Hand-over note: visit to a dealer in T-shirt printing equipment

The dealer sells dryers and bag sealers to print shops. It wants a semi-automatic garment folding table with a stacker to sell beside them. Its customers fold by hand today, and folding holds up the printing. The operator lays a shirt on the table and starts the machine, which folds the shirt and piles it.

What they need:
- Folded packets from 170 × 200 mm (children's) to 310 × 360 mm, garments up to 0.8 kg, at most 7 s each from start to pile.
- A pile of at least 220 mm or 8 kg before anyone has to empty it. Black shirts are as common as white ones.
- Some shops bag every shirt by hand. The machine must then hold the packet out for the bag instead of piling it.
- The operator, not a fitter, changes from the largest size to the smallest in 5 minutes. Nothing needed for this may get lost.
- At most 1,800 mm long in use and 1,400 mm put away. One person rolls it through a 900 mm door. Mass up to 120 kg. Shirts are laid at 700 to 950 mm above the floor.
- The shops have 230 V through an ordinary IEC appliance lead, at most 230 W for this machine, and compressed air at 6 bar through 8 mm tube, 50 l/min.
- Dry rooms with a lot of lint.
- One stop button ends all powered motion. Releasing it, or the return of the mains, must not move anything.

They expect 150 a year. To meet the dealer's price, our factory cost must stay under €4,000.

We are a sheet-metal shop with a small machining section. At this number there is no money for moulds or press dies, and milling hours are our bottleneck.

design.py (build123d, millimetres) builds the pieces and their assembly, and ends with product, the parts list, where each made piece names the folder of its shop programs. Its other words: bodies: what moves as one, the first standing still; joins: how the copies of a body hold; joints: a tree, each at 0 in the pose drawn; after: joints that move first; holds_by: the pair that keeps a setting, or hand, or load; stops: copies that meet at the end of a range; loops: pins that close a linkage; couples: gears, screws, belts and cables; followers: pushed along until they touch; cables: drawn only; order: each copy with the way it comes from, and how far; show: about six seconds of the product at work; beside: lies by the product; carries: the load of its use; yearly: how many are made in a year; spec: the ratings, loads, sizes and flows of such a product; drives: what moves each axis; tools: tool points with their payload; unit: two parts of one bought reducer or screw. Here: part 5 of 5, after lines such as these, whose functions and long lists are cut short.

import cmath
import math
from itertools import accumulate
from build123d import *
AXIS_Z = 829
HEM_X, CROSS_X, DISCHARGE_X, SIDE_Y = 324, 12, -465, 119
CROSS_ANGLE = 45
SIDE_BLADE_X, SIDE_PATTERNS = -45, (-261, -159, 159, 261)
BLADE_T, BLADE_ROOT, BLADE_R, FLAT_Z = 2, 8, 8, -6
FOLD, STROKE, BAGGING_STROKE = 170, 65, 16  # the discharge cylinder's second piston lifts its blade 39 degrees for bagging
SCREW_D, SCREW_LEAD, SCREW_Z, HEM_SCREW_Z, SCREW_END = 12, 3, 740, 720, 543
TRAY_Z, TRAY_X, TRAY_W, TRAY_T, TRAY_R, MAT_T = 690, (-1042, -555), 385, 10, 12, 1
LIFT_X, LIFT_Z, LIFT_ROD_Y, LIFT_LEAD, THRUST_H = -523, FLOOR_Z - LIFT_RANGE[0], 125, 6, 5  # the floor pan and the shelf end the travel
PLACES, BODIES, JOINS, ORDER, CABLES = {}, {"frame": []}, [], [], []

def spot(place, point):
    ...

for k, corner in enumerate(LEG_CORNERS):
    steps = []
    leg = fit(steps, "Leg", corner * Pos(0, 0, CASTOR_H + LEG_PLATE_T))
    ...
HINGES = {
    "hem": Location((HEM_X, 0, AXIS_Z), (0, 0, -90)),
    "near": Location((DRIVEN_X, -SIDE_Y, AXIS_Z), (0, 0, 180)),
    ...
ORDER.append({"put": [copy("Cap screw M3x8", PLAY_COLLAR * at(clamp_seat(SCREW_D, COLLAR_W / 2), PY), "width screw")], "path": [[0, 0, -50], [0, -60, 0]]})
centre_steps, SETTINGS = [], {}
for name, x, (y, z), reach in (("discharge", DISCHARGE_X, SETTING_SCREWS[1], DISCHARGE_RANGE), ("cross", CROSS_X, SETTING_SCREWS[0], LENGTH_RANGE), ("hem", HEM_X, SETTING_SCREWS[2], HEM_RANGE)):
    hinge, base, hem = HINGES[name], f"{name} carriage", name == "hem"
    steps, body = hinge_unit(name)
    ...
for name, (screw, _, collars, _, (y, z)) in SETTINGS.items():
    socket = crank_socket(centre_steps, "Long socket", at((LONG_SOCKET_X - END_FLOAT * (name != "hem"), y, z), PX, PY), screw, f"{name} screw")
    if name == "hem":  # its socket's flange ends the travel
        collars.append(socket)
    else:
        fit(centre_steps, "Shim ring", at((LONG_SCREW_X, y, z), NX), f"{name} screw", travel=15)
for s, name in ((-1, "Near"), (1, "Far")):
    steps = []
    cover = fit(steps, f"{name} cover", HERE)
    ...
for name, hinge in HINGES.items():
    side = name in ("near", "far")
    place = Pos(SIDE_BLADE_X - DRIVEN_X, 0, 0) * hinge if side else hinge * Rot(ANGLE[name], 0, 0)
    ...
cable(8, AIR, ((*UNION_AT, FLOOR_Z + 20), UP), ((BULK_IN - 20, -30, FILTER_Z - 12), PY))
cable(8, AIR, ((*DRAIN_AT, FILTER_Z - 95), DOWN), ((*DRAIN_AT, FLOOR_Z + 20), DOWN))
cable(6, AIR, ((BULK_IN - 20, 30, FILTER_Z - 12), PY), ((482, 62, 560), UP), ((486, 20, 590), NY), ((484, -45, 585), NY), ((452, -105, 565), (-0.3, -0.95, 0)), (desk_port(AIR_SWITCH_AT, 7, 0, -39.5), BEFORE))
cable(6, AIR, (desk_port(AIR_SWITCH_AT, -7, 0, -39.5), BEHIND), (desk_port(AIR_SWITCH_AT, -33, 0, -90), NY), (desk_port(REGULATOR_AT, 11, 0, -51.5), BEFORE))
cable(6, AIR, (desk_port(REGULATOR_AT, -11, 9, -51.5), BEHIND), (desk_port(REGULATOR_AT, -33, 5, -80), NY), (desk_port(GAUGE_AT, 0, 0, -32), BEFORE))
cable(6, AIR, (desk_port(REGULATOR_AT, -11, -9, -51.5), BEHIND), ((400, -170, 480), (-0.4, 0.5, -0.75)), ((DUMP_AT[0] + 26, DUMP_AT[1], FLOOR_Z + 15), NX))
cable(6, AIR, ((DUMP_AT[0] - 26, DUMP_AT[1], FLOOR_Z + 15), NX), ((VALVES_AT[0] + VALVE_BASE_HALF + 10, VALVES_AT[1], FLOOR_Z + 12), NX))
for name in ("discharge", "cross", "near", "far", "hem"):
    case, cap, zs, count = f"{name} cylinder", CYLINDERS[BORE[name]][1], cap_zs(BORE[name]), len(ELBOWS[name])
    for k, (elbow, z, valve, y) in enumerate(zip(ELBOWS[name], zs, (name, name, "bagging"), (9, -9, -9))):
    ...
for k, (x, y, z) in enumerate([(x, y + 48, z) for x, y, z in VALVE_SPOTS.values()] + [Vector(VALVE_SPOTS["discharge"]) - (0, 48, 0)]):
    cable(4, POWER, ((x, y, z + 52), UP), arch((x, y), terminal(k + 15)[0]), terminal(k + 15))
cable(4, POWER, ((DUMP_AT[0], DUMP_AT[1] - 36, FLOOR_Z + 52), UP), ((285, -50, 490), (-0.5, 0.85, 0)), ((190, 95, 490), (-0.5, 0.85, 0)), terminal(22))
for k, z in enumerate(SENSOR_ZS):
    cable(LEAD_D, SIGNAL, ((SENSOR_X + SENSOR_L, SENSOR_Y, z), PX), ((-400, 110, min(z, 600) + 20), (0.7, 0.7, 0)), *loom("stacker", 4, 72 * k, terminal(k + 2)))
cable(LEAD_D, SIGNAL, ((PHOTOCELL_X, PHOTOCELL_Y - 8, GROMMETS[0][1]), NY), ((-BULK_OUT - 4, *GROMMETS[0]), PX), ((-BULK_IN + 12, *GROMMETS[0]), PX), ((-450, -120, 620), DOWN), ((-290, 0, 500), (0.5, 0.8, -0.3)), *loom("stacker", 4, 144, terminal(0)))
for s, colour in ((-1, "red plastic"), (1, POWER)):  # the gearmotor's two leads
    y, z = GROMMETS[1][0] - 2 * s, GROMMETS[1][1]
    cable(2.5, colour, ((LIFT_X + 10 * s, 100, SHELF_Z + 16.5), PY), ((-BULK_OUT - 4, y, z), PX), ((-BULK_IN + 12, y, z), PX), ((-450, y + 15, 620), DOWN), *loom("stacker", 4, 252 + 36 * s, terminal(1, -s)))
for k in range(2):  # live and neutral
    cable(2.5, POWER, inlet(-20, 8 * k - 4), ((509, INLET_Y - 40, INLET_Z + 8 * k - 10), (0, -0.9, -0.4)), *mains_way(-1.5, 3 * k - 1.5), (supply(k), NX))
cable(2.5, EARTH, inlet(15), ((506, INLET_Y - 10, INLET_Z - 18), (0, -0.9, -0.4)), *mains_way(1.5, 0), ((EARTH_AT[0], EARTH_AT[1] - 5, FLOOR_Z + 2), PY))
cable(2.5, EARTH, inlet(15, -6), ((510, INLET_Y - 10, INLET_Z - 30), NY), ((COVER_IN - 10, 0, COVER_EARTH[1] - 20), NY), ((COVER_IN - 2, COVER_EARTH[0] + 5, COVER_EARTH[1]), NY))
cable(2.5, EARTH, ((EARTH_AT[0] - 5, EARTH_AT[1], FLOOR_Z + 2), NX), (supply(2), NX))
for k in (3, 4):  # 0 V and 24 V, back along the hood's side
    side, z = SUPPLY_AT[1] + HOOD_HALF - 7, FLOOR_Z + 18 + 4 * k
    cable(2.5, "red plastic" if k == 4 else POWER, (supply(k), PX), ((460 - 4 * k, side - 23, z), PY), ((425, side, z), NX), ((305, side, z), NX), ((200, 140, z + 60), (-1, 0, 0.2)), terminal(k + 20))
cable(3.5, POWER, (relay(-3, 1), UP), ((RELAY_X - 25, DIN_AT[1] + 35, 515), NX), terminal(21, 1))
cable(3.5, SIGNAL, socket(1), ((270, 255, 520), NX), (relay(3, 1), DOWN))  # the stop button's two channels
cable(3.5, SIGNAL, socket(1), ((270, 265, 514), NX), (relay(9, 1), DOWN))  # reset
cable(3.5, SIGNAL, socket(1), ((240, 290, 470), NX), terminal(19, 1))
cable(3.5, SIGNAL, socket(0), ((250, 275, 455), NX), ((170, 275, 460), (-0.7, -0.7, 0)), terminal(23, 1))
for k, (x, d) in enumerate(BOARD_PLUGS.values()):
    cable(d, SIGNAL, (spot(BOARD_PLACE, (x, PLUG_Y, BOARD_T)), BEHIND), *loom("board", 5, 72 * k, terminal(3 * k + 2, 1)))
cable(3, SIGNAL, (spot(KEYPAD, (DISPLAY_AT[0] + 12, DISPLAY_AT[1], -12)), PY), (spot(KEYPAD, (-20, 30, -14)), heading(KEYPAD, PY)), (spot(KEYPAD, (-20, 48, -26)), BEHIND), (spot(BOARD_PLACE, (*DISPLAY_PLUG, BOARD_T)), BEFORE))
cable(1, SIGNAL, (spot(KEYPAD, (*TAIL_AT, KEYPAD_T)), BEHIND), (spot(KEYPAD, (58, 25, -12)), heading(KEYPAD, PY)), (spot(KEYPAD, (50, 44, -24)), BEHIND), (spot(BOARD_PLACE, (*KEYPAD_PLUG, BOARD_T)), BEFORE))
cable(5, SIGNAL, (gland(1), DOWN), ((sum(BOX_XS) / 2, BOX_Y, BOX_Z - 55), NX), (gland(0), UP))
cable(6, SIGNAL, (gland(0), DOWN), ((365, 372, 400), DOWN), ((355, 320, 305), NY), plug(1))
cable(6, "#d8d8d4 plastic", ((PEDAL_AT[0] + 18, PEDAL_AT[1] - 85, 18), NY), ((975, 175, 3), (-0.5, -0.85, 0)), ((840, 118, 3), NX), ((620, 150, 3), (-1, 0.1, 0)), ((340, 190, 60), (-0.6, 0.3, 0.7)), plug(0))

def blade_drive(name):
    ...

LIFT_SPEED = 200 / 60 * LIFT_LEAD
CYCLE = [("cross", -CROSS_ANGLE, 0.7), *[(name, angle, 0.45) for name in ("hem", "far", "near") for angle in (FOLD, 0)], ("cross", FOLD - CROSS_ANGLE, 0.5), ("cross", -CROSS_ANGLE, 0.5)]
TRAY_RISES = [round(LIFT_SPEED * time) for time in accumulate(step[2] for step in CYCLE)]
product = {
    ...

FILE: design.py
    "couples": [  # the lift screw drives the tray; here it follows the axis that the controller counts in
        *[{"follows": f"{name} setting", "drive": f"{name} screw", "ratio": SCREW_LEAD / 360, "between": [nut, screw], "unit": True} for name, (screw, nut, *_) in SETTINGS.items()],
        *[{"follows": f"{name} width", "drive": "width screw", "ratio": SCREW_LEAD / 360, "between": [f"Width nut-{k + 1}", "Width screw-1"], "unit": True, "left": name == "near"} for k, name in enumerate(("near", "far"))],
        {"follows": "lift screw", "drive": "tray lift", "ratio": 360 / LIFT_LEAD, "between": ["Lift screw-1", "Lift nut-1"], "unit": True, "starts": 2},
    ],
    "drives": [
        *[blade_drive(name) for name in HINGES],
        {"joint": "tray lift", "by": ["Gearmotor-1", "Gearmotor shaft-1"], "rated": 170, "peak": 340, "speed": LIFT_SPEED, "brake": True},
    ],
    "tools": [
        {"on": "Discharge blade-1", "at": [DISCHARGE_X + 290, 0, AXIS_Z + FLAT_Z + BLADE_T], "payload_kg": 0.8},
        {"on": "Cross blade-1", "at": spot(HINGES["cross"] * Rot(CROSS_ANGLE, 0, 0), (0, 155, FLAT_Z + BLADE_T)), "payload_kg": 0.4},
        {"on": "Hem blade-1", "at": [HEM_X + 90, 0, AXIS_Z + FLAT_Z + BLADE_T], "payload_kg": 0.2},
        *[{"on": f"Side blade-{k + 1}", "at": [SIDE_BLADE_X, s * (SIDE_Y + 110), AXIS_Z + FLAT_Z + BLADE_T], "payload_kg": 0.3} for k, s in enumerate((-1, 1))],
        {"on": "Tray-1", "at": [sum(TRAY_X) / 2, 0, TRAY_Z], "payload_kg": 8},
    ],
    "cables": CABLES,
    "order": ORDER,
    "show": [
        *[{"move": {f"{name} blade": angle, "tray lift": rise}, "seconds": seconds} for (name, angle, seconds), rise in zip(CYCLE, TRAY_RISES)],
        {"move": {"discharge blade": FOLD}, "seconds": 0.75},
        {"move": {"discharge blade": 0, "tray lift": TRAY_RISES[-1] - 24}, "seconds": 1.2},
    ],
    "carries": [{"on": ["Tray-1"], "newtons": 80}],
    "beside": ["Pedal base-1", "Pedal tread-1"],
    "spec": {"grams": 105200, "volts": 230, "watts": 230},
}
